**Kick-off: 20 kg floor-mounted robot arm**

Integrators who load machine tools and handle hot castings need a six-axis industrial robot arm. It must reach across a machine's door and work through two shifts a day. We plan 1,500 a year.

**Handling**
- Load: 20 kg including the gripper, with its centre of mass up to 100 mm ahead of the tool face and 75 mm off that face's axis.
- Reach: 1.85 m from the vertical axis to the wrist centre.
- Travel, base to tool: ±180°, -95 to 155°, -180 to 75°, ±400°, ±120°, ±400°.
- Speed in the same order: 175, 175, 175, 360, 360 and 500°/s.
- Repeatability at the tool face: 0.1 mm.

**Fitting in**
- The tool face follows ISO 9409-1-40-4-M6.
- Customers' floor plates have three M16 threads at 246 mm radius, 120° apart, one of them straight ahead.
- The base, with its sockets, stays within 750 x 600 mm. The arm weighs at most 350 kg, the limit of the usual shop truck.
- Our existing cabinet holds the motor drives and runs on 400 V. Two cables come from it: a 24-pole power plug, size 24 B, and a 12-pole signal plug with a serial link.

**Surroundings and safety**
- Coolant spray and washing down: IP67. Ambient 5 to 45 °C.
- ISO 10218-1 applies. Every joint must hold when power fails, and one person must be able to free any single joint by hand control.
- The arm must still know its position after 18 months without power.
- A damaged wrist or cable set must be changed on the customer's floor within one shift.

**Our works**
We are a foundry and machine works. We can't grind gear flanks and can't cut bevel gears, so either has to come from outside.

**Design reasoning**

**What 20 kg does at full stretch**

1. *Loads.* I put the tool face 85 mm ahead of the wrist centre. The load's centre is then 185 mm ahead and 75 mm aside, 200 mm from the wrist centre. That is 196 N x 0.20 m = 39 N m on axes 4 and 5, and 196 x 0.075 = 15 N m on axis 6. Stretched out, the load acts 1.90 m from the shoulder: about 370 N m. The arm's own weight adds about 845 N m (estimate), so about 1,215 N m in all. Most of it is the arm itself, so weight belongs near the shoulder.

2. *Reach.* Axis 2 lies 150 mm ahead of axis 1, the lower arm is 900 mm long, and the forearm 795 mm with a 115 mm offset: 150 + 900 + √(795² + 115²) = 1,853 mm.

**Folding the elbow through 255°**

3. *Motor 3 sits at the elbow.* A parallel link from the shoulder would take 12.7 kg of motor and reducer off the elbow and save 112 N m, 9% of the shoulder's load. But a parallelogram folds flat within 180°, and this elbow needs 255°.

4. *The lower arm stands on one side.* A fork would put a second leg in the forearm's way. Here the forearm passes beside the arm, whose inner face lies 111 mm from the forearm's axis. The price is twist: the 78 kg beyond the elbow act 158 mm from the arm's middle, 78 x 9.81 x 0.158 = 121 N m. A box section 94 mm deep, with walls of 7 mm and more, suits that, and the cables run inside it.

**Turning the wrist without cables in it**

5. *The wrist motors sit behind the elbow.* Moved 0.81 m forward to the wrist, the two 1.95 kg motors would add 31 N m at the shoulder, and their cables would have to bear ±400° of roll. Instead a 30 mm tube with a 16 mm bar inside it drives the wrist. Their first bending speeds are about 19,000 and 7,700 rpm (estimate), against 4,860 and 4,290 rpm needed. Mitre pairs, spur trains and two flat strain wave reducers (80:1 and 50:1) follow. Turning one wrist axis moves the next, which the controller must take out.

6. *Axis 4 has two spur pairs.* It needs 64:1. A single pair with a 14-tooth pinion would need 896 teeth, a 717 mm wheel at module 0.8. Two pairs of 14 and 112 teeth fit the elbow. No reducer hides their play, so both meshes are adjustable: two eccentric bushes (0.15 mm) carry the countershaft, and motor 4 can shift 0.25 mm within its screw holes.

**Six drives, need against supply**

7. Axes 1 to 3 use cycloidal reducers, whose own bearings carry the joints.
- Axis 1: 33.62 x 125/35 = 120:1. The peak of 2,450 N m on about 210 kg m² of stretched arm reaches 175°/s in roughly 0.26 s (estimate). The reducer's bearings may take 4,000 N m of tilt. Axis 2's peak brings 3,060, the offset weight 200, and the sideways push of the upright, stretched arm about 650 (estimate), 3,910 in all: too near, on estimates, to count as shown. With the forearm folded that push grows, so it must be worked out pose by pose, and the controller must hold axis 2's peak to 3,800 N m less the push (not in the model yet).
- Axis 2: 1,215 / 145.61 = 8.3 N m of the motor's 11. The brake holds 20 x 145.61 = 2,900 N m.
- Axis 3: 196 N m from the load and about 160 from the forearm make 356 of 400 rated.
- Axis 4: 39 of 60 N m. Axis 5: about 40 of 44, with the tilting head. Axis 6: 15 of 17.
- Motor speeds are 3,500, 4,250 and 3,675 rpm of 4,500, then 3,840, 4,860 and 4,290 of 6,000.

8. *The forearm runs on two tapered roller bearings,* 112 mm apart. Their cups sit tight in aluminium, in seats bored to 99.91 mm for a 100 mm cup.

**Iron below, aluminium above**

9. Base, frame and lower arm are ductile iron, for stiffness where mass costs little torque. The elbow housing and wrist fork are A356, since iron there would weigh 2.6 times as much. The forearm tube and the small tilt housing are iron. The tube is 102 mm across behind and 92 mm in front, with walls of 6 mm. One of 92 to 86 mm with walls of 9 to 8 mm would be as stiff in bending, within 2%, but about 0.9 kg heavier. Its 0.9 x 9.81 x 1.30 = 11 N m more at the shoulder would take axis 2 to about 1,226 N m, past its 1,220 rated. All are cored sand castings, which suit hollow shapes at 1,500 a year. They ask for draft, core openings and about 3 mm of stock on milled seats.

10. *Floor.* Down at the floor the same push has a longer lever, and the tilt peaks at about 4,300 N m (estimate). Over 369 mm from one bolt to the line of the other two, that pulls 11.7 kN on one M16.

**Keeping water out and cables alive**

11. Axis 1, the elbow gears and the wrist have separate oil rooms, and reducers 2 and 3 are packed with grease. The forearm tube stays dry between shaft seals.

12. The harness rises through the hollow reducer 1. Its free run is 692 mm, so 180° makes 260° per metre. If only the straight 390 mm or so took the twist, it would be about 460. Robot cable usually bears 180 to 360, so in that case a longer free run or a cable rated for more is needed, and the harness's life in twist must be tested. A potted plug in the frame shuts the base. The cables then loop past the shoulder, run inside the lower arm and enter the elbow through a sealed cup. Clamps and that plug hold them on both sides of each joint that they cross.

13. Resolvers on the motors give position. A 2.6 Ah battery at about 0.15 mA keeps the turn counts for 17,300 hours. Six guarded buttons at the base free one brake each. In a power cut their 24 V comes from a 2 Ah battery pack that goes out with the arm and is kept on its charger beside the cell. With the main switch off, its plug takes the place of the power plug and feeds only the buttons' line.

**Making**
- Large castings: sand cast, then milled or, for the forearm tube, turned. Both reducer seats of the lower arm are cut in one set-up.
- Rear and wrist covers, connector box and entry cup: die-cast A380, thin and drafted.
- Spur gears: 16MnCr5, hobbed and carburised. Flank grinding goes outside, as does the T6 treatment of A356.
- Drive and cross shafts: 42CrMo4, turned, with ground seats.
- Flat covers, connector plate and brackets: laser-cut sheet. Gaskets: rule-die cut.
- Bought: motors with brakes, reducers, ground mitre gears, bearings, seals, sockets, clamps, the battery pack for the release buttons.

**Assembly and service**
1. Bolt reducer 1, with its cable pipe, to the base; add the frame and motor 1.
2. Fit reducer 2 and its motor flange from opposite sides of the frame, then motor 2 and the lower arm.
3. On a bench, build forearm, gears, shafts, motor plate and motors into the elbow; join it to the lower arm.
4. Build, shim and fill the wrist separately. Two long dowels guide it on, its splines plug in, and four M10 screws hold it.
5. Lay in the finished harness whole; every clamp is split. Connect, close, fill and calibrate.

**Check against the brief**
- Load: met by calculation on axes 3 to 6, not shown for axis 1's bearings (see 7) nor on axis 2: standing at full stretch it needs about 370 + 845 = 1,215 N m against 1,220 rated. The brake takes over at rest and the working cycle averages about 950 N m (estimate, to be tested). Those 5 N m to spare rest on the estimated 845, so the arm's moment at the shoulder must be measured before release; if it is higher, the arm must lose weight or reducer 2 grow.
- Reach: met, 1,853 mm against 1,850.
- Travel: met. The stops of axes 1 to 3 lie a few degrees beyond it.
- Speed: met by motor speed; under load to be tested.
- Repeatability: to be tested. The weak spot is axis 4, whose play of up to 2.4 arc minutes (estimate) moves the tilted tool face 0.06 mm.
- Tool face, floor plate and cabinet plugs: met, with four M6 on 40 mm, three M16 holes at 246 mm, and sockets of size 24 B and 12 poles.
- Footprint: met, about 681 x 510 mm of 750 x 600, with the lid over the sockets.
- Mass: met. The pieces as sized add up to about 300 kg of the 350 allowed, and the specification carries that figure; the arm must still be weighed.
- IP67: to be tested. The elbow's rear cover only keeps dirt off; the motors and plugs under it are sealed themselves.
- 45 °C: to be tested. The cups lose their grip when the elbow reaches about 60 °C, which leaves 15 K for its own heat. If it warms more, their seats must be bored tighter. 5 °C: to be tested.
- Holding: met. On axes 2 to 6 the brakes hold 2,900, 1,008, 128, 160 and 100 N m against 1,215, 356, 39, 40 and 15. Hand release: to be tested. A button frees each brake, but axis 2 or 3 then drops, so the arm must be propped first; that warning isn't in the model yet, and the battery pack only as a note. With the cabinet's 24 V alone nobody could free a trapped person in a power cut, so the battery pack takes over: its 2 Ah last 2 / 0.8 = 2.5 hours on the largest brake. How fast one person swaps the plug: to be tested. ISO 10218-1 as a whole: to be tested.
- 18 months without power: met by calculation with a fresh battery, about 24. Nights and weekends use it up too, 88 hours a week with two shifts on five days. The 4,160 hours beyond 18 months cover 47 such weeks, so it is changed every ten months.
- Exchange within a shift: to be tested.
- Two shifts a day: not shown; the life of reducers and bearings must be worked out for the working cycle.

design.py (build123d, millimetres) builds the pieces and their assembly, and ends with product, the parts list, where each made piece names the folder of its shop programs. Its other words: bodies: what moves as one, the first standing still; joins: how the copies of a body hold; joints: a tree, each at 0 in the pose drawn; loops: pins that close a linkage; couples: gears, screws, belts and cables; followers: pushed along until they touch; order: each copy with the way it comes from, and how far; show: about six seconds of the product at work; stands: false if it is held, hung or bolted down; mounted: what a wall, door or bench holds; pushed: stays until it is moved on; yearly: how many are made in a year; spec: the ratings, loads, sizes and flows of such a product; drives: what moves each axis; tools: tool points with their payload; harnesses: wires and cables with their ends, holds and runs, cut to length; tolerances: datums, sizes and fits that matter, by piece. Part 1 of 5:

FILE: design.py
"""Six-axis industrial robot arm with a one-sided lower arm and a shaft-driven in-line wrist."""

import math
from bisect import bisect
from collections import namedtuple
from functools import cache
from itertools import accumulate

from build123d import *


# ---------------------------------------------------------------- the forms in which sizes are listed
# A round piece along z: where it starts, then (diameter, up to z) for each step outside and inside; ramps: the outside steps that begin with a lead-in for a seal's lip;
# funnel: its bore ends in such a lead-in.
Round = namedtuple("Round", "start outside inside edge ramps funnel", defaults=((), 0.4, (), False))
# The teeth of a gear are hobbed with stock on their flanks, carburised, and ground on the finished bore or journals to ISO 1328 grade 5; thinned is by how much they end under half the pitch.
Teeth = namedtuple("Teeth", "module count start end shift thinned", defaults=(0, 0.05))
# The groove of a circlip or an O-ring, on a shaft or in a bore of diameter d; it lies on one side (-1 or 1 along z) of the face that it holds.
Circlip = namedtuple("Circlip", "d groove thick wide face side", defaults=(0, -1))
Key = namedtuple("Key", "width height length sunk")
# A machined feature: the tool comes from "way"; "level" is the face it starts on, "at" its places in that face.
Cut = namedtuple("Cut", "kind name way level at d depth above", defaults=(0, 0, 0))
PITCH = {3: 0.5, 4: 0.7, 5: 0.8, 6: 1, 8: 1.25, 10: 1.5, 12: 1.75, 16: 1.5, 32: 1.5}
CAP_HEAD = {3: (5.5, 2.5), 4: (7, 3), 5: (8.5, 4), 6: (10, 5), 8: (13, 6), 10: (16, 8), 12: (18, 10)}
WAYS = {"+X": (1, 0, 0), "-X": (-1, 0, 0), "+Y": (0, 1, 0), "-Y": (0, -1, 0), "+Z": (0, 0, 1), "-Z": (0, 0, -1)}
CENTRE, SHARP = [(0, 0)], 0
PRESS, SNUG, PILOT_PLAY = 0.02, 0.01, 0.02  # a shrink fit, an m5 (or, taken off, a g6) seat, and the middle of a reducer's h7 spigot
FLOAT, SHIM = 0.5, 0.5  # the end room of a bearing that floats, and the middle size of a shim that is chosen at assembly
LEAD_IN, STOCK, DRAFT, DRILL_POINT, TAP_RUN_OUT = 0.6, 3, 2, 140, 2.5
RAMP_LONG, RAMP_ANGLE = 2.5, 30  # the lead-in over which an O-ring or a seal's lip is pushed
RAMP_HIGH = RAMP_LONG * math.tan(math.radians(RAMP_ANGLE))
CLIP_12, CLIP_25, BORE_CLIP_28, GROOVE_PLAY = Circlip(12, 11.5, 1, 1.8), Circlip(25, 23.9, 1.2, 3), Circlip(28, 29.4, 1.2, 2.9), 0.1  # DIN 471 and DIN 472


def polar(radius, angle, centre=(0, 0)):
    return (centre[0] + radius * math.cos(math.radians(angle)), centre[1] + radius * math.sin(math.radians(angle)))


def ring(circle, count, first=0, centre=(0, 0)):
    return [polar(circle / 2, first + 360 * k / count, centre) for k in range(count)]


def both_sides(points):
    return [(u, side * v) for u, v in points for side in (1, -1)]


def tip_d(teeth):
    return teeth.module * (teeth.count + 2 + 2 * teeth.shift)


def centres(a, b):
    return a.module * (a.count + b.count) / 2


def ramp(fit):
    return fit._replace(kind="ramp", depth=RAMP_LONG)


def zero_mark(way, level, at):
    """One of the two drilled dots that stand in line across a joint when its axis is at zero"""
    return Cut("mark", "zero mark", way, level, [at], 3, 2, 3)


def port(name, way, level, at, depth):
    """A way for oil or grease, tapped for an M8 plug."""
    return [Cut("tap", name, way, level, [at], 8, 9), Cut("drill", name, way, level, [at], 5, depth)]


def damper_cuts(way, level, places):
    """The seat of a damper sleeve's spigot, and the thread under it."""
    return [Cut("bore", "damper spigots", way, level, places, DAMPER_SPIGOT, 0.5 - DAMPER_SLEEVE.start), Cut("tap", "damper screws", way, level, places, 12, 22)]


# ---------------------------------------------------------------- axes; in each link x is forward, y left, z up
SHOULDER = (150, 445)
ARM_LENGTH, ELBOW_OFFSET, FOREARM_LENGTH, FLANGE_REACH = 900, 115, 795, 85
BASE_HEADING = -90
POSE = (-54, -42.5, 16.5, 0, -80, 0)
RANGES = ((-180, 180), (-95, 155), (-180, 75), (-400, 400), (-120, 120), (-400, 400))
SPEEDS = (175, 175, 175, 360, 360, 500)

# ---------------------------------------------------------------- bought units
Motor = namedtuple("Motor", "square length flange circle screw pilot spigot shaft reach key")
KEY_4, KEY_5, KEY_LOW, KEY_6, KEY_8 = Key(4, 4, 8, 2.5), Key(5, 5, 16, 3), Key(5, 3, 10, 1.7), Key(6, 6, 20, 3.5), Key(8, 7, 22, 4)
MAIN_MOTOR, MAIN_MOTOR_RING = Motor(120, 292, 14, 130, 8, 95, 11, 24, 55, KEY_8), 7
ELBOW_MOTOR = Motor(90, 175, 10, 100, 6, 70, 3, 19, 35, KEY_6)
WRIST_MOTOR = Motor(60, 140, 7, 70, 5, 50, 3, 14, 35, KEY_5)
BEARINGS = {"6000": (10, 26, 8), "6001": (12, 28, 8), "6005": (25, 47, 12), "6901": (12, 24, 6), "6816": (80, 100, 10),
            "6809": (45, 58, 7), "6806": (30, 42, 7), "6701": (12, 18, 4), "32914": (70, 100, 20)}
PIPE_SEAL, NOSE_SEAL, TILT_SEAL = (70, 90, 10), (80, 110, 10), (45, 58, 5)
# The forearm tube is dry: two seals shut the elbow's gear room round the drive shafts, and two the wrist round its inputs
OUTER_SHAFT_SEAL, INNER_SHAFT_SEAL, SLEEVE_SEAL, INPUT_SHAFT_SEAL = (28, 40, 7), (14, 20, 3), (28, 42, 7), (12, 18, 3)
# O-rings between two faces, as bore and cord; each is squeezed by a quarter
WRIST_MOTOR_RING, ELBOW_MOTOR_RING, CASE_5_RING, TILT_RING, WRIST_RING, GREASE_RING, RING_SQUEEZE = (52, 2), (72, 2), (92, 1.5), (57, 1.5), (80, 2), (20, 2), 0.25
Clamp = namedtuple("Clamp", "bore half pitch width length")
TRUNK_CLAMP, ARM_CLAMP = Clamp(22, 18, 33, 30, 50), Clamp(18, 16.5, 26, 30, 42)  # DIN 3015-1 groups 3 and 2; the bores are a little under the bundles
DAMPER_D, DAMPER_BORE, DAMPER_HIGH, DAMPER_SEAT, DAMPER_SPIGOT = 50, 26.8, 24, 6, 22
DAMPER_SLEEVE = Round(-5, [(DAMPER_SPIGOT - 0.1, 0), (28, 14), (34, 17)], [(13, DAMPER_SEAT), (19, 17)])  # its spigot keeps a knock from the side off the screw
GASKET, SQUEEZED, FOAM, FOAM_SQUEEZED = 1, 0.8, 3, 2
BONDED_SEAL, EARTH_LUG, WASHER_8 = (6.7, 11, 1), 0.8, (8.4, 16, 1.6)
NUTS = {5: (8, 4.7), 8: (13, 6.8)}  # ISO 4032: across the flats, and height

# ---------------------------------------------------------------- base
DRUM_R, DRUM_BOTTOM, DRUM_SHOULDER, DRUM_TOP, DRUM_TOP_R, DRUM_CEILING, BASE_WALL = 215, 8, 94, 116, 186, 97, 12
FOOT_ANGLES, FOOT_TIP, FOOT_WIDE, FOOT_PAD, FOOT_TOP, FOOT_RIB, FOOT_BOLT_R = (0, 120, 240), 276, 112, 32, 136, 15, 246
BOX_FRONT, BOX_JOINT, BOX_END, BOX_WIDE, BOX_TOP, BOX_RIM = -220, -300, -380, 300, 178, 16
BOX_MID, BOX_HIGH = (BOX_TOP + DRUM_BOTTOM) / 2, BOX_TOP - DRUM_BOTTOM
LUG_WIDE, LUG_TOP, LUG_REACH = 22, 165, (187, 234)  # axis 1 stop; the boss of the frame's sight cap passes over it
BASE_HOLD = (-225, 0, 58)  # the harness clamp; like the earth screw, it is reached through the connector box
CARRIER_D, CARRIER_RING = 210, (190, 3)  # an O-ring under the carrier of reducer 1, outside its screws, keeps water out of the base
CARRIER_BOLTS = ring(170, 16, 11.25)
FLOOR_BOLTS = [polar(FOOT_BOLT_R, a) for a in FOOT_ANGLES]
BOX_BOLTS = [(y, BOX_MID + z) for y, z in both_sides([(-139, 50), (139, 50), (-70, 76), (70, 76)])]
BOTTOM_TAPS = Cut("tap", "bottom cover screws", "-Z", DRUM_BOTTOM, both_sides([*(polar(DRUM_R - 7, a) for a in (22, 62, 100)), (-200, 143), (-291, 105)]), 5, 10)
BOX_TAPS = Cut("tap", "connector box screws", "-X", BOX_JOINT, BOX_BOLTS, 6, 18)
BASE_CLAMP_TAPS = Cut("tap", "clamp screws", "-X", BASE_HOLD[0] + TRUNK_CLAMP.half, ring(TRUNK_CLAMP.pitch, 2, 90, BASE_HOLD[1:]), 6, 12)
CARRIER_HOLES = Cut("drill", "reducer screws", "-Z", DRUM_CEILING + 2, CARRIER_BOLTS, 13.5, 19)
BASE_EARTH_TAP = Cut("tap", "earth screw", "-X", BOX_FRONT - BASE_WALL + 2, [(0, 130)], 5, 8.5)
TOWER_WIDE = BOX_WIDE + 10
BASE_CUTS = [
    Cut("bore", "soles", "-Z", 0, FLOOR_BOLTS, 84, above=4),
    Cut("pocket", "bottom cover seat", "-Z", DRUM_BOTTOM, lambda: underside(6), above=STOCK + 1),
    Cut("bore", "reducer screw seats", "-Z", CARRIER_HOLES.level, CARRIER_BOLTS, 22, above=4), CARRIER_HOLES, BOTTOM_TAPS,
    Cut("drill", "M16 floor bolts", "-Z", 0, FLOOR_BOLTS, 18.5, FOOT_PAD + 2),
    Cut("fit", "locating sleeve seats", "-Z", 0, FLOOR_BOLTS[1:], 35, 10),
    Cut("fit", "reducer pilot", "+Z", DRUM_TOP + 5, CENTRE, CARRIER_D, 5),
    Cut("bore", "floor bolt seats", "+Z", FOOT_PAD - 2, FLOOR_BOLTS, 38, above=4),
    Cut("pocket", "connector box seat", "-X", BOX_JOINT, lambda: rounded_box(TOWER_WIDE + 8, BOX_HIGH + 40, 11, (0, BOX_MID - 14)), above=12), BOX_TAPS,
    Cut("bore", "clamp seat", "-X", BASE_CLAMP_TAPS.level, [BASE_HOLD[1:]], 64, above=6), BASE_CLAMP_TAPS,
    Cut("bore", "earth seat", "-X", BASE_EARTH_TAP.level, BASE_EARTH_TAP.at, 46, above=4), BASE_EARTH_TAP,
    Cut("tap", "equipment screw", "+Y", TOWER_WIDE / 2 - 2.5, [(-240, 136)], 8, 10), zero_mark("+Z", FOOT_TOP, (185, 0))]
BOX_WALL, DIE_DRAFT, SHUT_OFF = 4, 0.7, 3.5
BOX_EARTH_TAP, BOX_EAR_WIDE = Cut("tap through", "earth screw", "-X", BOX_END + 26, [(104, 160)], 5, 8), 16  # in an ear whose face is kept free of paint
LID_SIZE, LID_SHEET = (102, BOX_WIDE), 2  # the lid overhangs the sockets
LID_RIB, LID_SPACER = (7, 14), (4.3, 12, 3)  # it stands on spacers, and its screws end blind in two ribs of the box
LID_TAPS, LID_AT = Cut("tap", "lid screws", "+Z", 0, both_sides([(-14, 124), (-66, 124)]), 4, 6.5), (-2 - LID_SIZE[0] / 2, 0)
BOX_ROOF = Pos(BOX_JOINT, 0, BOX_TOP) * Rot(0, -DIE_DRAFT, 0)
BOTTOM_SHEET = 2
BOTTOM_LEVEL = DRUM_BOTTOM - FOAM_SQUEEZED - BOTTOM_SHEET

# ---------------------------------------------------------------- connector plate and boards, seen from inside
PLATE_SHEET, BOARD_THICK, BOARD_LIFT = 4, 1.6, 12
POWER_AT, POWER_WINDOW, POWER_FLANGE = (-103, 0), (35, 112), (43, 140)  # bulkhead housing 24 B, holes 32 x 130
POWER_BOLTS = both_sides([(POWER_AT[0] + x, 65) for x in (-16, 16)])
POWER_PINS, POWER_EARTH = [(x, 6.7 * (row - 5.5)) for x in (-6, 6) for row in range(12)], (0, 48)
SIGNAL_AT, SIGNAL_D = (-55, -45), 20
SIGNAL_BOLTS = ring(32, 4, 45, SIGNAL_AT)
EARTH_AT, VENT_AT = (-58, 0), (20, -55)
MEASURE_AT, MEASURE_SIZE, MEASURE_HOLES = (52, -28), (146, 74), both_sides([(-68, 32), (0, 32), (68, 32)])
BRAKE_AT, BRAKE_SIZE, BRAKE_HOLES = (-12, 41), (116, 48), both_sides([(-53, 19), (0, 19), (53, 19)])
BUTTON_PITCH, BUTTON_ROW, BUTTON_D = 16, 9, 8
BUTTONS = [(BUTTON_PITCH * (k - 2.5), BUTTON_ROW) for k in range(6)]
GUARD_AT, GUARD_SIZE, GUARD_BOLTS = (BRAKE_AT[0], BRAKE_AT[1] + BUTTON_ROW), (132, 38), [(-57, 0), (57, 0), *both_sides([(-19, 13), (19, 13)])]  # the guard presses the membrane tight all round
BRAKE_AMPS = (0.8, 0.8, 0.6, 0.35, 0.35, 0.35)
BRAKE_SUPPLY_NETS, LINK_NETS = ["+24V_RUN", "+24V_HAND", "GND"], ["+24V", "GND", "RS485_A", "RS485_B", "PTC0", "PTC6"]
WINDING_ENDS = ["SIN_A", "SIN_B", "COS_A", "COS_B"]
BATTERY_AT, BATTERY, STRAP_SHEET, STRAP_WIDE, STRAP_TONGUE, STRAP_BOLTS = (90, 38), (32, 52, 17), 1, 24, (14, 8), [(-28, 0), (28, 0)]

# ---------------------------------------------------------------- axis 1 drive
FRAME_FOOT, FRAME_FLANGE, FLANGE_D, CASE_PILOT, MOTOR_1_SEAT = 138, 152, 344, 270, 300
WHEEL_1_TEETH, PINION_1_TEETH = Teeth(2, 125, 246, 266), Teeth(2, 35, 244, 268)
MOTOR_1_AT = (-centres(WHEEL_1_TEETH, PINION_1_TEETH), 0)
REDUCER_RATIOS = {1: 33.62, 2: 145.61, 3: 126, 5: 80, 6: 50}
TURRET_BOLT_R, TURRET_ROWS, TURRET_PITCH = 160, (45, 240), 12.5
TURRET_BOLTS = [polar(TURRET_BOLT_R, first + TURRET_PITCH * k) for first in TURRET_ROWS for k in range(7)]
WHEEL_1_BOLTS = ring(116, 6)
RING_1_AT, REDUCER_1_TOP = 147, 204
CASE_1 = Round(124, [(FLANGE_D, FRAME_FOOT), (CASE_PILOT - PILOT_PLAY, RING_1_AT - 2), (265.4, RING_1_AT + 2), (CASE_PILOT - PILOT_PLAY, RING_1_AT + 4), (254, REDUCER_1_TOP)],
               [(CARRIER_D + 0.4, 150.1), (198.4, 179.9), (CARRIER_D + 0.4, REDUCER_1_TOP)])
CARRIER_1 = Round(DRUM_TOP, [(CARRIER_D - PILOT_PLAY, 150), (198, 180), (CARRIER_D, REDUCER_1_TOP)], [(72, 160), (100.4, REDUCER_1_TOP)])
INPUT_1 = Round(160.2, [(100, 234), (132, WHEEL_1_TEETH.start), (100, 258), (86, 274), (80, 284)], [(73, 284)])
CASE_1_TAPS = Cut("tap through", "frame", "+Z", FRAME_FOOT, TURRET_BOLTS, 10, 14)
CASE_1_DRAIN = [*port("oil drain", "-X", -FLANGE_D / 2, (0, 131), 45), Cut("drill", "oil drain", "+Z", RING_1_AT + 4, [(-129.5, 0)], 4, 21)]
CARRIER_1_TAPS = Cut("tap", "base", "-Z", DRUM_TOP, CARRIER_BOLTS, 12, 20)
INPUT_1_TAPS = Cut("tap through", "wheel", "+Z", WHEEL_1_TEETH.start, WHEEL_1_BOLTS, 6, 12)
WHEEL_1 = Round(WHEEL_1_TEETH.start, [(tip_d(WHEEL_1_TEETH), WHEEL_1_TEETH.end)], [(100, 256), (222, WHEEL_1_TEETH.end)])
WHEEL_1_HOLES = Cut("drill", "hub screws", "+Z", 256, WHEEL_1_BOLTS, 6.6, 10)
PINION_1 = Round(PINION_1_TEETH.start, [(tip_d(PINION_1_TEETH), PINION_1_TEETH.end), (40, 272)], [(MAIN_MOTOR.shaft - PRESS, 272)])
PIPE_PRESS = 0.07  # an s6 seat in the carrier's H7 bore holds the pipe, and keeps the oil of axis 1 out of the base
CABLE_PIPE = Round(112, [(76, DRUM_TOP), (72 + PIPE_PRESS, 150), (70, 304)], [(60, 304)], 1)

# ---------------------------------------------------------------- frame and axis 2
TURRET_R, TURRET_TOP, TURRET_EDGE, TURRET_ROOM, TURRET_CEILING = 145, 292, 26, 133, 277
BARREL_R, SEAT_R, CUP_R, FRAME_RIGHT, CUP_FLOOR, MOTOR_2_SEAT = 136, 130, 122, -52, -38, -22
# The neck grows out of the turret, takes in the stop pin's pivot in front, and closes over the shoulder as its barrel.
# Its level sections: z; x at the rear and in front; y on the right; y on the left at the rear and in front; fullness (2 is an ellipse, 6 nearly square).
NECK = [(186, -110, 100, -36, 50, 36, 3), (210, -166, 158, -45, 104, 44, 3.3), (236, -180, 222, -48, 116, 48, 4), (262, -180, 242, -48, 114, 47, 4),
        (300, -160, 254, -48, 108, 46, 4.2), (350, -122, 269, -48, 98, 46, 4.6), (400, -84, 281, -48, 82, 46, 5.2), (436, -58, 286, -48, 68, 46, 6),
        (452, -34, 286, -48, 61, 46, 6), (461, -6, 285, -48, 57, 46, 6), (476, 12, 282, -48, 54, 46, 6),
        *((polar(BARREL_R, a, SHOULDER)[1], polar(BARREL_R, 180 - a, SHOULDER)[0], polar(BARREL_R, a, SHOULDER)[0], right, left + swell, left, 6)
          for a, right, left, swell in ((25, -48, 46, 5), (40, -48, 46, 3), (55, -47, 46, 1), (66, -45, 45, 0), (76, -40, 40, 0), (86, -22, 22, 0)))]
NECK_ROOM = [(306, -66, 90, -22, 66, 40, 4), (314, -76, 100, -32, 80, 44, 4), (350, -78, 100, -32, 74, 42, 4), (385, -72, 100, -32, 62, 40, 4), (415, -54, 90, -30, 50, 36, 4), (428, -42, 70, -20, 36, 26, 4)]
PINION_CASE = [(184, -186, -80, -28, 28, 36, 2.6), (192, -205, -76, -46, 46, 52, 2.8), (214, -218, -76, -58, 58, 62, 3.3), (260, -223, -76, -62, 62, 64, 4.4), (306, -225, -76, -64, 64, 66, 5.6)]
NECK_BLEND, WELL_FRONT, WELL_SIDE = 20, -91, 68
PIN_X, PIN_PIVOT, PIN_D, PIN_POCKET, PIN_MOUTH, PIN_SWING = 192, 262, 34, (36, 56), 238, 22
STOP_PIN = Round(-112, [(PIN_D, 13)], (), 2)
STOP_PIN_CUTS = [Cut("drill", "pivot", "+X", PIN_D / 2, CENTRE, 12.5, PIN_D)]
# The harness twists inside the cable pipe and the hollow neck. It leaves behind the barrel through a pot that is sunk into the casting and shuts the base against water
POT_AT, POT_SEAT, POT_D, POT_FLANGE, POT_SUNK = (-24, 0), 456, 42, 64, 16
HARNESS_POT = Round(POT_SEAT - POT_SUNK, [(POT_D - 0.1, POT_SEAT), (POT_FLANGE, POT_SEAT + 4)], [(28, POT_SEAT - POT_SUNK + 3), (34, POT_SEAT + 4)], 0.8)
POT_GROOVE, POT_CIRCLE = Circlip(POT_D, 39, 2.6, 0, POT_SEAT - 6), 56  # for an O-ring of 2 cord
POT_TAPS, POT_HOLES = Cut("tap", "pot screws", "+Z", POT_SEAT, ring(POT_CIRCLE, 4, 45, POT_AT), 4, 8), Cut("drill", "screws", "+Z", POT_SEAT + 4, ring(POT_CIRCLE, 4, 45), 4.5, 4)
POT_BORE = Cut("fit", "harness pot", "+Z", POT_SEAT, [POT_AT], POT_D, POT_SUNK + 14)
SIGHT_AT, SIGHT_D, SIGHT_FACE = (-118, 193), 62, 117
CASE_2_BOLTS, OUTPUT_2_BOLTS = ring(208, 16, 11.25), ring(148, 16, 11.25)
ARM_INNER, ARM_OUTER, ARM_SEAT = -111, -205, -116
RING_2_AT, GREASE_2_AT = 45.4, (0, 52)
CASE_2 = Round(42.4, [(182 - PILOT_PLAY, RING_2_AT - 2), (177.4, RING_2_AT + 2), (182 - PILOT_PLAY, -FRAME_RIGHT), (236, 105)], [(150, 52), (180.4, 68.1), (170.4, 89.9), (180.4, 105)])
OUTPUT_2 = Round(52.2, [(180, 68), (170, 90), (180 - PILOT_PLAY, -ARM_SEAT)], [(40.4, 102), (0, -ARM_SEAT)], 0.6)
SUN_2_TEETH = Teeth(1.5, 16, 82, 100)
INPUT_2 = Round(50, [(40, 82), (tip_d(SUN_2_TEETH), 100)], [(MAIN_MOTOR.shaft - PRESS, 78), (0, 100)])
CASE_2_TAPS, OUTPUT_2_TAPS = Cut("tap", "frame", "-Z", -FRAME_RIGHT, CASE_2_BOLTS, 10, 18), Cut("tap", "arm", "+Z", -ARM_SEAT, OUTPUT_2_BOLTS, 10, 20)
STOP_R, STOP_ANGLES, STOP_RIB = 165, (-84, 203), (44, -80)  # a cast rib of this width, out to this y, backs both dampers
TURRET_HOLES = Cut("drill", "reducer 1 screws", "-Z", FRAME_FOOT, TURRET_BOLTS, 11, FRAME_FLANGE - FRAME_FOOT)
MOTOR_1_TAPS = Cut("tap", "motor 1 screws", "+Z", MOTOR_1_SEAT, ring(MAIN_MOTOR.circle, 4, 45, MOTOR_1_AT), 8, 13)
# The floor of the shoulder's cup is the black flange of motor 2. The screws of reducer 2 lie sunk in it, and clamp the frame between the two.
MOTOR_2_FLANGE = Round(-MOTOR_2_SEAT, [(2 * CUP_R - 6, -CUP_FLOOR), (182 - 2 * PILOT_PLAY, 42)], [(MAIN_MOTOR.pilot, 42)], 1)
MOTOR_2_FLANGE_RING, SHOULDER_HEADS = (182, 2), 10.5 - MOTOR_2_SEAT
MOTOR_2_FLANGE_HOLES = Cut("drill", "reducer 2 screws", "-Z", SHOULDER_HEADS, CASE_2_BOLTS, 11, -CUP_FLOOR - SHOULDER_HEADS)
GREASE_2_TAP = Cut("tap through", "grease inlet", "-Z", -MOTOR_2_SEAT, [polar(74, 90)], 16, 20)
MOTOR_2_FLANGE_CUTS = [Cut("spot", "screw heads", "-Z", SHOULDER_HEADS, CASE_2_BOLTS, 18, above=11), MOTOR_2_FLANGE_HOLES, GREASE_2_TAP,
                       Cut("tap", "motor 2 screws", "-Z", -MOTOR_2_SEAT, ring(MAIN_MOTOR.circle, 4, 45), 8, MOTOR_1_TAPS.depth), Cut("ramp", "motor 2 pilot", "-Z", -MOTOR_2_SEAT, CENTRE, MAIN_MOTOR.pilot, RAMP_LONG)]
SHOULDER_HOLES = Cut("drill", "reducer 2 screws", "-Y", FRAME_RIGHT, ring(208, 16, 11.25, SHOULDER), 11, CUP_FLOOR - FRAME_RIGHT)
FRAME_DAMPER_SEATS, FRAME_DAMPER_TAPS = damper_cuts("-Y", FRAME_RIGHT, [polar(STOP_R, a, SHOULDER) for a in STOP_ANGLES])
FRAME_BRACKET_TAPS = Cut("tap", "cable bracket screws", "-Y", -148, [(-13, 212), (13, 212)], 6, 10)
NECK_HOLD = (-66, 360)  # a clamp keeps the harness against the neck, out of the arm's sweep
NECK_CLAMP_TAPS = Cut("tap", "clamp screws", "-Y", FRAME_RIGHT, ring(ARM_CLAMP.pitch, 2, 0, NECK_HOLD), 6, 9)
FRAME_PLUG_TAPS = [Cut("tap through", "oil plug", "+Y", face, [at], 16, 30) for face, at in ((145, (-8, 256)), (139, (-54, 221)))]
FRAME_EQUIPMENT_TAP = Cut("tap", "equipment screw", "-Y", -138, [(58, 205)], 8, 9)
FILLER_TAP = Cut("tap through", "filler plug", "+Z", TURRET_TOP, [(-12, -102)], 16, TURRET_TOP - TURRET_CEILING)
REDUCER_1_PILOT, REDUCER_2_PILOT = Cut("fit", "reducer 1 pilot", "-Z", FRAME_FOOT, CENTRE, CASE_PILOT, 14), Cut("fit", "reducer 2 pilot", "-Y", FRAME_RIGHT, [SHOULDER], 182, CUP_FLOOR - FRAME_RIGHT + STOCK + 1)
MOTOR_1_PILOT = Cut("fit", "motor 1 pilot", "+Z", MOTOR_1_SEAT, [MOTOR_1_AT], MAIN_MOTOR.pilot, 24)
GUSSETS, GUSSET_LONG, GUSSET_HIGH = [polar(TURRET_BOLT_R - 1, first + TURRET_PITCH * (k + 0.5)) for first in TURRET_ROWS for k in range(6)], 38, 34
PIVOT_LONG = 60
PIVOT_TAP = Cut("tap", "stop pin pivot", "+X", 168, [(0, PIN_PIVOT)], 10, 18.5)
FRAME_CUTS = [
    Cut("face", "foot", "-Z", FRAME_FOOT, CENTRE, 360, above=10), REDUCER_1_PILOT, ramp(REDUCER_1_PILOT), TURRET_HOLES,
    Cut("fit", "centre gear bearing", "-Z", 272, CENTRE, 100, 12 + FLOAT), Cut("fit", "pipe seal", "-Z", 284 + FLOAT, CENTRE, PIPE_SEAL[1], 16 - FLOAT),
    Cut("pocket", "motor 1 seat", "+Z", MOTOR_1_SEAT, lambda: rounded_box(132, 132, 12, MOTOR_1_AT), above=12),
    MOTOR_1_PILOT, ramp(MOTOR_1_PILOT), MOTOR_1_TAPS,
    Cut("bore", "pot seat", "+Z", POT_SEAT, [POT_AT], POT_FLANGE + 8, above=24), POT_BORE, ramp(POT_BORE), POT_TAPS,
    Cut("spot", "reducer 1 screw seats", "+Z", FRAME_FLANGE, TURRET_BOLTS, 19, above=8), Cut("spot", "filler plug seat", "+Z", FILLER_TAP.level, FILLER_TAP.at, 26, above=6), FILLER_TAP,
    Cut("pocket", "reducer 2 seat", "-Y", FRAME_RIGHT, lambda: discs(2 * SEAT_R + 6, [SHOULDER]), above=12),
    Cut("bore", "damper seats", "-Y", FRAME_RIGHT, FRAME_DAMPER_TAPS.at, DAMPER_D + 1, above=30), FRAME_DAMPER_SEATS,
    REDUCER_2_PILOT, ramp(REDUCER_2_PILOT), SHOULDER_HOLES, FRAME_DAMPER_TAPS,
    Cut("bore", "clamp pad", "-Y", FRAME_RIGHT, [NECK_HOLD], 58, above=4), NECK_CLAMP_TAPS,
    Cut("bore", "cable bracket pad", "-Y", FRAME_BRACKET_TAPS.level, [(0, 212)], 66, above=4), FRAME_BRACKET_TAPS,
    Cut("bore", "cup floor", "+Y", CUP_FLOOR, [SHOULDER], 2 * CUP_R - 4, above=12),
    Cut("bore", "O-ring recess", "+Y", CUP_FLOOR, [SHOULDER], MOTOR_2_FLANGE_RING[0] + 2.6 * MOTOR_2_FLANGE_RING[1], (1 - RING_SQUEEZE) * MOTOR_2_FLANGE_RING[1]),
    *(Cut("bore", "oil plug pad", "+Y", cut.level, cut.at, 40, above=4) for cut in FRAME_PLUG_TAPS), *FRAME_PLUG_TAPS,
    Cut("fit", "sight cap", "+Y", SIGHT_FACE, [SIGHT_AT], SIGHT_D, 8), Cut("bore", "sight hole", "+Y", SIGHT_FACE - 8, [SIGHT_AT], 40, 52),
    Cut("bore", "pivot head room", "+X", 227, PIVOT_TAP.at, 22, above=22), Cut("drill", "pivot", "+X", 227, PIVOT_TAP.at, 12.1, 20),
    Cut("spot", "pivot shoulder seat", "+X", PIVOT_TAP.level, PIVOT_TAP.at, 12.1, above=8), PIVOT_TAP]
FRAME_JIG_HOLES = [FRAME_EQUIPMENT_TAP, zero_mark("+X", FLANGE_D / 2, (0, 145)), zero_mark("+Z", SHOULDER[1] + SEAT_R, (SHOULDER[0], FRAME_RIGHT + 4))]

# ---------------------------------------------------------------- lower arm and axis 3
HUB_R, HEAD_R, ARM_WALL, ARM_EDGE = 116, 76, 7, 24
ARM_MID = (ARM_INNER + ARM_OUTER) / 2
HUB_FLOOR, HEAD_STEP, HEAD_SEAT, HEAD_FLOOR, LUG_FACE = -134, -155, -160, -178, -59
ARM_ROOM = (128, 796)
ARM_WINDOWS = [(310, ARM_OUTER, 72, 150), (445, ARM_INNER, 60, 84), (605, ARM_INNER, 60, 84), (710, ARM_OUTER, 72, 76)]  # the prints of the core; the outer two pass the harness with its pot
ARM_HOLDS, ARM_PAD = (180, 790), -217
INNER_CLAMP_AT, INNER_PAD = (0, ARM_WINDOWS[2][0]), -190  # the harness runs inside the arm; its clamp there is reached through a window
HUB_COVER_D, HUB_COVER_SHEET, HUB_CAP_AT, HUB_CAP_HOLE = 210, 3, (0, 62), 50
STOP_PAD, STOP_PAD_AT, STOP_PAD_TOP = (38, 52), (58, 818), -105  # the elbow's damper meets one of two oblong pads, 2 degrees past each end of axis 3
ELBOW_RIGHT, MOTOR_3_SEAT, MARK_3_DROP = -100, -74, 97
CASE_3_BOLTS, OUTPUT_3_BOLTS = ring(146, 16, 11.25), ring(80, 8, 22.5)
CASE_3 = Round(-MOTOR_3_SEAT, [(131 - PILOT_PLAY, -ELBOW_RIGHT), (159, 118), (133, 150)], [(ELBOW_MOTOR.pilot, 94), (118.4, 105.1), (116, 112), (110.4, 133.9), (118.4, 150)], 0.6)
OUTPUT_3 = Round(94.2, [(118, 105), (110, 134), (118 - PILOT_PLAY, -HEAD_SEAT)], [(35, 132), (10, -HEAD_SEAT)], 0.6)
SUN_3_TEETH = Teeth(1.25, 14, 114, 128)
INPUT_3 = Round(84, [(32, 114), (tip_d(SUN_3_TEETH), 128)], [(ELBOW_MOTOR.shaft - PRESS, 110), (0, 128)])
CASE_3_HOLES = Cut("drill", "housing", "+Z", 118, CASE_3_BOLTS, 6.6, 18)
CASE_3_TAPS = Cut("tap", "motor", "-Z", -MOTOR_3_SEAT, ring(ELBOW_MOTOR.circle, 4, 45), 6, 12)
OUTPUT_3_TAPS = Cut("tap", "arm", "+Z", -HEAD_SEAT, OUTPUT_3_BOLTS, 10, 20)
# Fresh grease goes into reducers 2 and 3 at the motor's side, and drives the old out through the output and the arm
CASE_3_INLET, OUTPUT_3_WAY = port("grease inlet", "-X", -79.5, (0, 109), 22), Cut("drill", "grease way", "-X", -55, [(0, 109)], 6, 40)
OUTPUT_2_WAY = Cut("drill", "grease way", "+Z", -ARM_SEAT, [GREASE_2_AT], 10, 64)
GREASE_OUTLETS = [Cut("tap through", "grease outlet", "-Y", floor, [at], 16, face - floor) for floor, face, at in ((HUB_FLOOR, ARM_SEAT, GREASE_2_AT), (HEAD_FLOOR, HEAD_SEAT, (0, ARM_LENGTH)))]
HUB_COVER_TAPS = Cut("tap", "hub cover screws", "-Y", ARM_OUTER + HUB_COVER_SHEET, ring(199, 6), 5, 10)
HUB_HOLES = Cut("drill", "reducer 2 screws", "+Y", ARM_SEAT, OUTPUT_2_BOLTS, 11, ARM_SEAT - HUB_FLOOR)
HEAD_HOLES = Cut("drill", "reducer 3 screws", "+Y", HEAD_SEAT, [(x, z + ARM_LENGTH) for x, z in OUTPUT_3_BOLTS], 11, HEAD_SEAT - HEAD_FLOOR)
ARM_CLAMP_TAPS = Cut("tap", "clamp screws", "-Y", ARM_PAD, [(s * ARM_CLAMP.pitch / 2, z) for z in ARM_HOLDS for s in (1, -1)], 6, 11)
INNER_CLAMP_TAPS = Cut("tap", "inner clamp screws", "+Y", INNER_PAD, ring(ARM_CLAMP.pitch, 2, 0, INNER_CLAMP_AT), 6, 9)
# A low rubber pad guards the arm's front edge.
ARM_DAMPER, ARM_DAMPER_HIGH, ARM_DAMPER_TAP = (40, 56), 14, Cut("tap through", "damper screw", "+X", 91, [(ARM_MID, 272)], 6, 13)
ARM_DAMPER_SLEEVE, ARM_DAMPER_HOLE = Round(0, [(11, 4), (18, 6.5)], (), 0.3), Cut("drill", "screw", "+Z", 6.5, CENTRE, 6.6, 6.5)
ARM_CUTS = [
    Cut("fit", "reducer 2 pilot", "+Y", ARM_INNER, CENTRE, 180, ARM_INNER - ARM_SEAT), HUB_HOLES,
    Cut("bore", "stop lug", "+Y", LUG_FACE, [(0, STOP_R + 2)], 36, above=4), Cut("bore", "elbow step", "+Y", HEAD_STEP, [(0, ARM_LENGTH)], 168, above=4),
    Cut("fit", "reducer 3 pilot", "+Y", HEAD_STEP, [(0, ARM_LENGTH)], 118, HEAD_STEP - HEAD_SEAT), HEAD_HOLES,
    Cut("bore", "hub screw seat", "-Y", HUB_FLOOR, CENTRE, 170, above=4), Cut("bore", "head screw seat", "-Y", HEAD_FLOOR, [(0, ARM_LENGTH)], 100, above=4),
    Cut("bore", "clamp pads", "-Y", ARM_PAD, [(0, z) for z in ARM_HOLDS], 76, above=4), ARM_CLAMP_TAPS,
    Cut("bore", "inner clamp pad", "+Y", INNER_PAD, [INNER_CLAMP_AT], 54, above=4), INNER_CLAMP_TAPS,
    Cut("pocket", "damper seat", "+X", ARM_DAMPER_TAP.level, lambda: Pos(*ARM_DAMPER_TAP.at[0]) * arm_damper_outline(0.5), above=8), ARM_DAMPER_TAP,
    Cut("bore", "hub cover seat", "-Y", HUB_COVER_TAPS.level, CENTRE, HUB_COVER_D + 8, above=4), HUB_COVER_TAPS, *GREASE_OUTLETS,
    Cut("tap through", "equipment screws", "-Y", ARM_OUTER, [(0, 445), (0, 655)], 8, ARM_WALL),
    zero_mark("+Y", LUG_FACE, (0, STOP_R - 12)), zero_mark("+X", STOP_PAD_AT[0] + STOP_PAD[0] / 2 - 1, (STOP_PAD_TOP - 5, ARM_LENGTH - MARK_3_DROP))]

# ---------------------------------------------------------------- elbow housing and rear cover; origin on axis 4, above axis 3
SPLIT, WALL_FRONT, CASE_FRONT, NOSE_END, GEAR_FLOOR, PLATE_BACK = 66, 95, 126, 262, 113, 52
ELBOW_TOP, LOBE_TOP, LOBE_BOTTOM, LOBE_LEFT, ELBOW_BARREL_R, NOSE_R = 138, -24, -226, 168, 82, (86, 68)
AXIS_3 = (0, -ELBOW_OFFSET)
CASE_3_LAND = CASE_3.outside[1][0] + 2  # a cast land with stock under the whole flange of reducer 3
ELBOW_HALF, COVER_RIM, COVER_KNEE, COVER_HEEL = 100, SPLIT - GASKET, (-110, -163), (-153, -72)
COVER_WALL, COVER_LUG, COVER_EDGE = 3.5, 6, 18
COVER_SCREWS = [((88, 126), 45), ((-88, 126), 135), ((156, -36), 45), ((156, -214), -45), ((55, -216), -90), ((-50, -216), -90)]
COVER_BOLTS = [p for p, _ in COVER_SCREWS]

# axis 4, 5 and 6 gears in the elbow
# Axis 4 has no reducer behind its gears. Each mesh is set to 0.02 of play where it is tightest; with the run-out of ground teeth, the forearm has 1.2 to 2.4 minutes of arc.
# Both are set on the closed gear case: the second by turning the slotted stems of the countershaft's two eccentric bushes alike and drawing up their nuts, then the first by shifting motor 4 in its wide pilot.
SET_PLAY, ECCENTRIC, MOTOR_4_SHIFT = 0.02, 0.15, 0.3
PINION_4_TEETH, FIRST_WHEEL_TEETH = Teeth(0.8, 14, 77, 90, 0.3, SET_PLAY / 2), Teeth(0.8, 112, 78, 90, -0.3, SET_PLAY / 2)
COUNTER_TEETH, WHEEL_4_TEETH = Teeth(1.25, 14, 90, 111, 0.3, SET_PLAY / 2), Teeth(1.25, 112, 92, 110, -0.3, SET_PLAY / 2)
WHEEL_6_TEETH, WHEEL_5_TEETH = Teeth(1.5, 30, 68, 76), Teeth(1.5, 30, 80, 87)
COUNTER_ANGLE = 112
COUNTER_AT = polar(centres(COUNTER_TEETH, WHEEL_4_TEETH), COUNTER_ANGLE)
BUSH_AT, BUSH_D, BUSH_LONG, BUSH_FLOOR, BUSH_STEM, BUSH_END = polar(-ECCENTRIC, COUNTER_ANGLE + 90, COUNTER_AT), 32, 11, 3, 8, 28
BUSH_RING, BUSH_FLUTE = (28, 1.5), 24  # the O-ring under each bush, and the valley between the nose's ribs that leads to the front nut
ECCENTRIC_BUSH = Round(0, [(BUSH_D - SNUG, BUSH_LONG - 1.15), (BUSH_RING[0], BUSH_LONG), (BUSH_STEM, BUSH_END)], [(20, 8.7), (0, BUSH_END)], 0.3)
BUSH_CUTS = [Cut("fit", "bearing seat", "-Z", 0, [(ECCENTRIC, 0)], BEARINGS["6000"][1], BEARINGS["6000"][2] + 0.2), Cut("pocket", "slot", "+Z", BUSH_END - 2.5, lambda: rounded_box(16, 2.2, 1), above=3)]
MOTOR_4_AT = polar(centres(PINION_4_TEETH, FIRST_WHEEL_TEETH), 15, COUNTER_AT)
MOTOR_5_AT, MOTOR_6_AT = (polar(centres(WHEEL_5_TEETH, WHEEL_6_TEETH), a) for a in (20, 160))
WRIST_MOTORS_AT = [MOTOR_4_AT, MOTOR_5_AT, MOTOR_6_AT]
TUBE_START, REAR_BEARING, FRONT_BEARING, TUBE_END = 110, 116, 228, 600
CUP_PRESS = 0.09  # the cups of the tapered bearings go in chilled, and stay tight when the aluminium round them is warm
SHAFT_BEARING, CUP_SEAT = TUBE_START - BEARINGS["6005"][2], BEARINGS["32914"][1] - CUP_PRESS
PINION_4 = Round(57, [(8 + PRESS, 77), (tip_d(PINION_4_TEETH), 90)], (), 0.3)
FIRST_WHEEL = Round(67, [(24, 78), (tip_d(FIRST_WHEEL_TEETH), 90)], [(12, 90)], 0.3)
COUNTERSHAFT = Round(58, [(10 + SNUG, SPLIT), (12 + PRESS, 90), (tip_d(COUNTER_TEETH), 111), (13, GEAR_FLOOR), (10 + SNUG, 121)], (), 0.3)
WHEEL_4 = Round(92, [(tip_d(WHEEL_4_TEETH), TUBE_START), (79, REAR_BEARING - SHIM)], [(40, SHAFT_BEARING - 0.1), (47, TUBE_START), (70 + PRESS, REAR_BEARING - SHIM)])
TUBE_BOLTS = ring(60, 8)
WHEEL_4_HOLES = Cut("drill", "tube screws", "-Z", 97.5, TUBE_BOLTS, 5.5, 12.5)
WHEEL_4_CUTS = [Cut("spot", "screw heads", "-Z", WHEEL_4_HOLES.level, TUBE_BOLTS, 9.5, above=6), WHEEL_4_HOLES]
WRIST_PINION = Round(68, [(tip_d(WHEEL_6_TEETH), 76), (23, 87)], [(WRIST_MOTOR.shaft - PRESS, 87)])
WHEEL_5 = Round(80, [(tip_d(WHEEL_5_TEETH), 87), (32, SHAFT_BEARING)], [(25, SHAFT_BEARING)])
WHEEL_6 = Round(68, [(tip_d(WHEEL_6_TEETH), 76)], [(12, 76)], 0.3)
PLATE_BOLTS = [(-83, 12), (-86, 52), (-74, 109), (0, 125), (59, 118), (82, 70), (82, 8), (60, -57), (0, -82), (-56, -61)]
PLATE_DOWELS = [(-87, 80), (33, -76)]
PLATE_TAPS = Cut("tap", "motor plate screws", "-X", SPLIT, PLATE_BOLTS, 5, 13)
COVER_TAPS = Cut("tap", "rear cover screws", "-X", SPLIT, COVER_BOLTS, 6, 15)
WRIST_MOTOR_TAPS = Cut("tap", "motor screws", "-X", PLATE_BACK, [p for c in WRIST_MOTORS_AT for p in ring(WRIST_MOTOR.circle, 4, 45, c)], 5, 8.5)


def bush_seat(way, face):
    """The seat of an eccentric bush, and the hole through which its stem comes out."""
    return [Cut("fit", "eccentric bush", way, face, [BUSH_AT], BUSH_D, BUSH_LONG), Cut("drill", "bush stem", way, face - sum(WAYS[way]) * BUSH_LONG, [BUSH_AT], BUSH_STEM + 0.5, BUSH_FLOOR)]


BUSH_SEATS = [bush_seat("+X", SPLIT), bush_seat("-X", GEAR_FLOOR)]
BUSH_NUT_SEAT = Cut("spot", "bush nut seat", "+X", GEAR_FLOOR + BUSH_LONG + BUSH_FLOOR, [BUSH_AT], 22, above=4)
PLATE_CUTS = [
    Cut("fit", "motor pilots", "+X", SPLIT, WRIST_MOTORS_AT[1:], WRIST_MOTOR.pilot, SPLIT - PLATE_BACK + 0.5),
    Cut("bore", "motor 4 pilot", "+X", SPLIT, [MOTOR_4_AT], WRIST_MOTOR.pilot + 2 * MOTOR_4_SHIFT, SPLIT - PLATE_BACK + 0.5), *BUSH_SEATS[0],
    Cut("fit", "inner shaft bearing", "+X", SPLIT, CENTRE, 24, 6), Cut("bore", "relief", "+X", SPLIT - 6, CENTRE, 20, 1), WRIST_MOTOR_TAPS,
    Cut("drill", "plate screws", "+X", SPLIT, PLATE_BOLTS, 5.5, SPLIT - PLATE_BACK), Cut("ream", "dowels", "+X", SPLIT, PLATE_DOWELS, 6, SPLIT - PLATE_BACK + 1)]
ELBOW_HOLD_ANGLE, ELBOW_SHELF_R = 242, 101
BRACKET_SHEET, BRACKET_FOOT, BRACKET_DROP, BRACKET_PITCH = 6, 40, 28, 26
Bracket = namedtuple("Bracket", "wide long clamp_at turn")
SHOULDER_BRACKET, ELBOW_BRACKET = Bracket(56, 72, 44, 30), Bracket(48, 94, 64, 90)
ELBOW_BRACKET_TAPS = Cut("tap", "cable bracket screws", "+X", WALL_FRONT, ring(BRACKET_PITCH, 2, ELBOW_HOLD_ANGLE + 90, polar(ELBOW_SHELF_R + BRACKET_DROP, ELBOW_HOLD_ANGLE)), 6, 12)
# The harness enters by a deep recess between the nose and a sill. The black cup that lines it stays on the harness with the gland, and shuts the window that passes the finished plugs.
LOBE_WALL, SILL_FRONT, SILL_RISE = 10, 108, (-156, -196)
ENTRY_CORNERS, ENTRY_LEDGE = [(-52, -210), (138, -210), (138, -98), (-14, -120)], 12
ENTRY_FLANGE, ENTRY_WALL, ENTRY_FLOOR, ENTRY_DRAFT = 4, 3, -24, 5
ENTRY_BOLTS = [(-16, -204), (40, -204), (114, -204), (112, -108), (60, -115.5), (8, -123)]
ENTRY_TAPS, GLAND_TAP = Cut("tap", "entry cup screws", "+X", 80, ENTRY_BOLTS, 5, 8.5), Cut("tap through", "gland", "+Z", ENTRY_FLOOR, [(28, -168)], 32, 8)
CASE_PLUG_TAP, NOSE_PLUG_TAP = Cut("tap through", "filler plug", "+X", CASE_FRONT, [(54, 92)], 16, CASE_FRONT - GEAR_FLOOR), Cut("tap through", "drain plug", "+Y", 84, [(152, -14)], 16, 46)
ELBOW_DAMPER_SEAT, ELBOW_DAMPER_TAP = damper_cuts("-Y", ELBOW_RIGHT, [(103, -35)])
SIDE_TAPS = [Cut("tap", "equipment screws", "+Y", side - 2, [(79, z) for z in rows], 8, 9) for side, rows in ((ELBOW_HALF, (100, 30)), (LOBE_LEFT, (-58,)))]
NOSE_PADS = [(203, 100), (240, 82)]  # x and top of the two pads for equipment
CASE_3_SEATS = Cut("tap", "reducer 3 screws", "-Y", ELBOW_RIGHT, [(x, z - ELBOW_OFFSET) for x, z in CASE_3_BOLTS], 6, 14)
ELBOW_CUTS = [
    Cut("skim", "cover and plate seat", "-X", SPLIT, lambda: split_face(), above=STOCK + 1),
    *(Cut("bore", "room for " + name, "-X", teeth.end + 2, [at], round(tip_d(teeth) + 7), above=teeth.end + 2 - SPLIT) for name, teeth, at in (("the wheel", WHEEL_4_TEETH, (0, 0)), ("the first wheel", FIRST_WHEEL_TEETH, COUNTER_AT))),
    Cut("fit", "rear bearing", "-X", GEAR_FLOOR, CENTRE, CUP_SEAT, REAR_BEARING + 20 - GEAR_FLOOR),
    *BUSH_SEATS[1],
    PLATE_TAPS, COVER_TAPS, Cut("ream", "dowels", "-X", SPLIT, PLATE_DOWELS, 6, 10),
    Cut("face", "nose", "+X", NOSE_END, CENTRE, 160, above=4), Cut("fit", "nose seal", "+X", NOSE_END, CENTRE, *NOSE_SEAL[1:]),
    Cut("fit", "front bearing", "+X", NOSE_END - NOSE_SEAL[2], CENTRE, CUP_SEAT, NOSE_END - NOSE_SEAL[2] - FRONT_BEARING), ELBOW_BRACKET_TAPS, CASE_PLUG_TAP, BUSH_NUT_SEAT,
    Cut("pocket", "entry recess", "+X", ENTRY_TAPS.level, lambda: entry_outline(), above=SILL_FRONT - ENTRY_TAPS.level), ENTRY_TAPS,
    Cut("pocket", "reducer 3 and damper seats", "-Y", ELBOW_RIGHT, lambda: outline([(-92, -236), (136, -236), (136, -2), (-92, -2)], 11), above=12),
    Cut("fit", "reducer 3 pilot", "-Y", ELBOW_RIGHT, [AXIS_3], 131, 30), CASE_3_SEATS, ELBOW_DAMPER_SEAT, ELBOW_DAMPER_TAP,
    Cut("spot", "drain plug seat", "+Y", NOSE_PLUG_TAP.level, NOSE_PLUG_TAP.at, 26, above=10), NOSE_PLUG_TAP,
    *(Cut("spot", "equipment seats", "+Y", cut.level, cut.at, 20, above=3) for cut in SIDE_TAPS), *SIDE_TAPS]
ELBOW_JIG_HOLES = [*(Cut("tap", "equipment screw", "+Z", top, [(x, 0)], 8, 12) for x, top in NOSE_PADS),
                   zero_mark("+X", SILL_FRONT, (-80, -ELBOW_OFFSET - MARK_3_DROP)), zero_mark("+Z", NOSE_R[1] + 2, (NOSE_END - 4, 0))]

# ---------------------------------------------------------------- forearm and wrist; the wrist's origin is its centre
TUBE_R, TUBE_BORE, TUBE_NECK, WRIST_R = 51, 50, 34, 66
FORK_BACK, THROAT, FORK_GAP, FORK_SIDE, POCKET_FLOOR, CHEEK_R, TAIL_R = TUBE_END - FOREARM_LENGTH, -80, 44, 69, 60, 67, 49
CROSS_5, CROSS_6 = -130, -120  # the two cross shafts
SIDE_RIM, SIDE_COVER_HIGH, SIDE_COVER_WALL, SIDE_COVER_FLANGE = 11.5, 11, 3, 4
WRIST_BOLTS, WRIST_PILOT = both_sides([(19, 49.5), (-19, 49.5)]), 84
TUBE_TURNED = Round(TUBE_START, [(70 + SNUG, REAR_BEARING + 22), (69.9, FRONT_BEARING - 2), (70 + SNUG, FRONT_BEARING + 20), (NOSE_SEAL[0], NOSE_END + 2), (2 * WRIST_R, TUBE_END),
                                 (WRIST_PILOT - PILOT_PLAY, TUBE_END + 4)], [(OUTER_SHAFT_SEAL[1], TUBE_START + 8), (TUBE_NECK - 2, TUBE_END + 4)], 0.6, [3])
TUBE_REAR_TAPS, TUBE_FRONT_TAPS = Cut("tap", "wheel screws", "-Z", TUBE_START, TUBE_BOLTS, 5, 14), Cut("tap", "wrist screws", "+Z", TUBE_END, WRIST_BOLTS, 10, 17)
GUIDE_LONG, GUIDE_HOLES = 60, Cut("ream", "wrist dowels", "+Z", TUBE_END, [(0, 54), (0, -51)], 8, 16)  # two long dowels guide the wrist before its inputs meet the drive shafts; the first clocks it
TUBE_CUTS = [TUBE_REAR_TAPS, TUBE_FRONT_TAPS, GUIDE_HOLES, zero_mark("+Y", 63, (0, NOSE_END + 7))]
# The mitres run at motor speed, 10 m/s, so they are stock gears with ground zerol teeth, their hubs finished to drawing by the gear maker; the teeth are drawn straight
MITRE_TEETH, MITRE_BACK, HOLLOW_STEP, HOLLOW_BACK = Teeth(2, 20, 15, 22.5), 29.5, 25, 37  # measured from the cones' apex
MITRE_HUB = Round(MITRE_TEETH.start, [(26, MITRE_BACK)], [(12 - SNUG, MITRE_BACK)])
HOLLOW_HUB = Round(MITRE_TEETH.start, [(34, HOLLOW_BACK)], [(15, HOLLOW_STEP), (25 - SNUG, HOLLOW_BACK)])  # keyed behind the teeth, which keep a rim of 5
TRANSFER_TEETH, IDLER_5_TEETH = Teeth(1.25, 48, 66, 74), Teeth(1.25, 56, 66, 74)
APEX_5, APEX_6 = FOREARM_LENGTH + CROSS_5, FOREARM_LENGTH + CROSS_6
# Each drive shaft has a bearing in the elbow, and in front rides on a ground pilot of the wrist's input, which has two bearings of its own (first bending speeds 19,000 and 7,700 rpm).
# The hardened splines behind the pilots carry torque only. They are packed with molybdenum grease, which an O-ring in each pilot keeps in; a funnel leads each input into its shaft
OUTER_SPLINE, INNER_SPLINE = Teeth(0.8, 29, 544, 560, 0, 0.02), Teeth(0.6, 17, 509, 524, 0, 0.02)
OUTER_PILOT, INNER_PILOT, OUTER_END, INNER_END = Circlip(25, 22.6, 1.9, 0, 577), Circlip(12, 10.4, 1.3, 0, 537.5), 582, 542  # with grooves for O-rings of 1.5 and 1 cord
SPRING_WIRE, SPRING_D, SPRING_COILS, SPRING_FREE, SPRING_FITTED = 1.2, 8.4, 9, 29, 20  # holds the inner shaft and the wrist's input shaft apart, each on its end bearing
OUTER_SHAFT = Round(76.5, [(25 + SNUG, TUBE_START), (OUTER_SHAFT_SEAL[0], 122), (30, OUTER_END)],
                    [(INNER_SHAFT_SEAL[1], 80), (18, OUTER_SPLINE.start - 6), (21.8, OUTER_SPLINE.end + 1), (OUTER_PILOT.d, OUTER_END)], funnel=True)
INNER_SHAFT = Round(60, [(12 + SNUG, WHEEL_6_TEETH.end), (INNER_SHAFT_SEAL[0], 84), (16, INNER_END)], [(0, INNER_SPLINE.start - SPRING_FITTED), (9.2, INNER_SPLINE.end + 1), (INNER_PILOT.d, INNER_END)], 0.3, funnel=True)
SPLINE_LEAD = 2  # how far a socket's teeth run on past the end of the spline in it
SLEEVE_BEARING, PILOT_FLOOR = APEX_5 - HOLLOW_BACK - SHIM - BEARINGS["6005"][2], TUBE_END + 5.5
INPUT_SLEEVE = Round(OUTER_SPLINE.start, [(tip_d(OUTER_SPLINE), OUTER_SPLINE.end), (21, OUTER_SPLINE.end + 10), (OUTER_PILOT.d - SNUG, OUTER_END + 1), (SLEEVE_SEAL[0], 594), (30 + SNUG, 602),
                                          (32, SLEEVE_BEARING), (25 + SNUG, APEX_5 - HOLLOW_STEP - 0.5)],
                     [(INPUT_SHAFT_SEAL[1] - PRESS, OUTER_SPLINE.start + 3.5), (15, TUBE_END), (18 - SNUG, TUBE_END + 5), (19, APEX_5 - HOLLOW_STEP - 0.5)], 0.3, [3])
INPUT_SHAFT = Round(INNER_SPLINE.start, [(tip_d(INNER_SPLINE), INNER_SPLINE.end), (8.4, INNER_SPLINE.end + 8), (INNER_PILOT.d - SNUG, TUBE_END + 4.2), (14, APEX_6 + MITRE_TEETH.start), (12 + SNUG, APEX_6 + 36)], (), 0.3)
SEAL_HOUSING_END = SLEEVE_BEARING - 0.08  # the flange seats before the spigot meets the bearing
SEAL_HOUSING = Round(584, [(50, PILOT_FLOOR - 5), (68, PILOT_FLOOR), (47 - SNUG, SEAL_HOUSING_END)], [(36, 586), (SLEEVE_SEAL[1], SEAL_HOUSING_END)])
SEAL_HOUSING_HOLES = Cut("drill", "screws", "-Z", PILOT_FLOOR - 5, ring(59, 4, 45), 4.5, 5)
SHAFT_END, CARTRIDGE_BEARINGS, SPACERS = 76.8, (34, 54), (30, 62)
CROSS_SHAFT = Round(12.5, [(12 + SNUG, CARTRIDGE_BEARINGS[0] + 8), (16, CARTRIDGE_BEARINGS[1]), (12 + SNUG, SHAFT_END)], (), 0.3)
GEAR_SPACER = Round(0, [(16, 4)], [(12.1, 4)], 0.2)
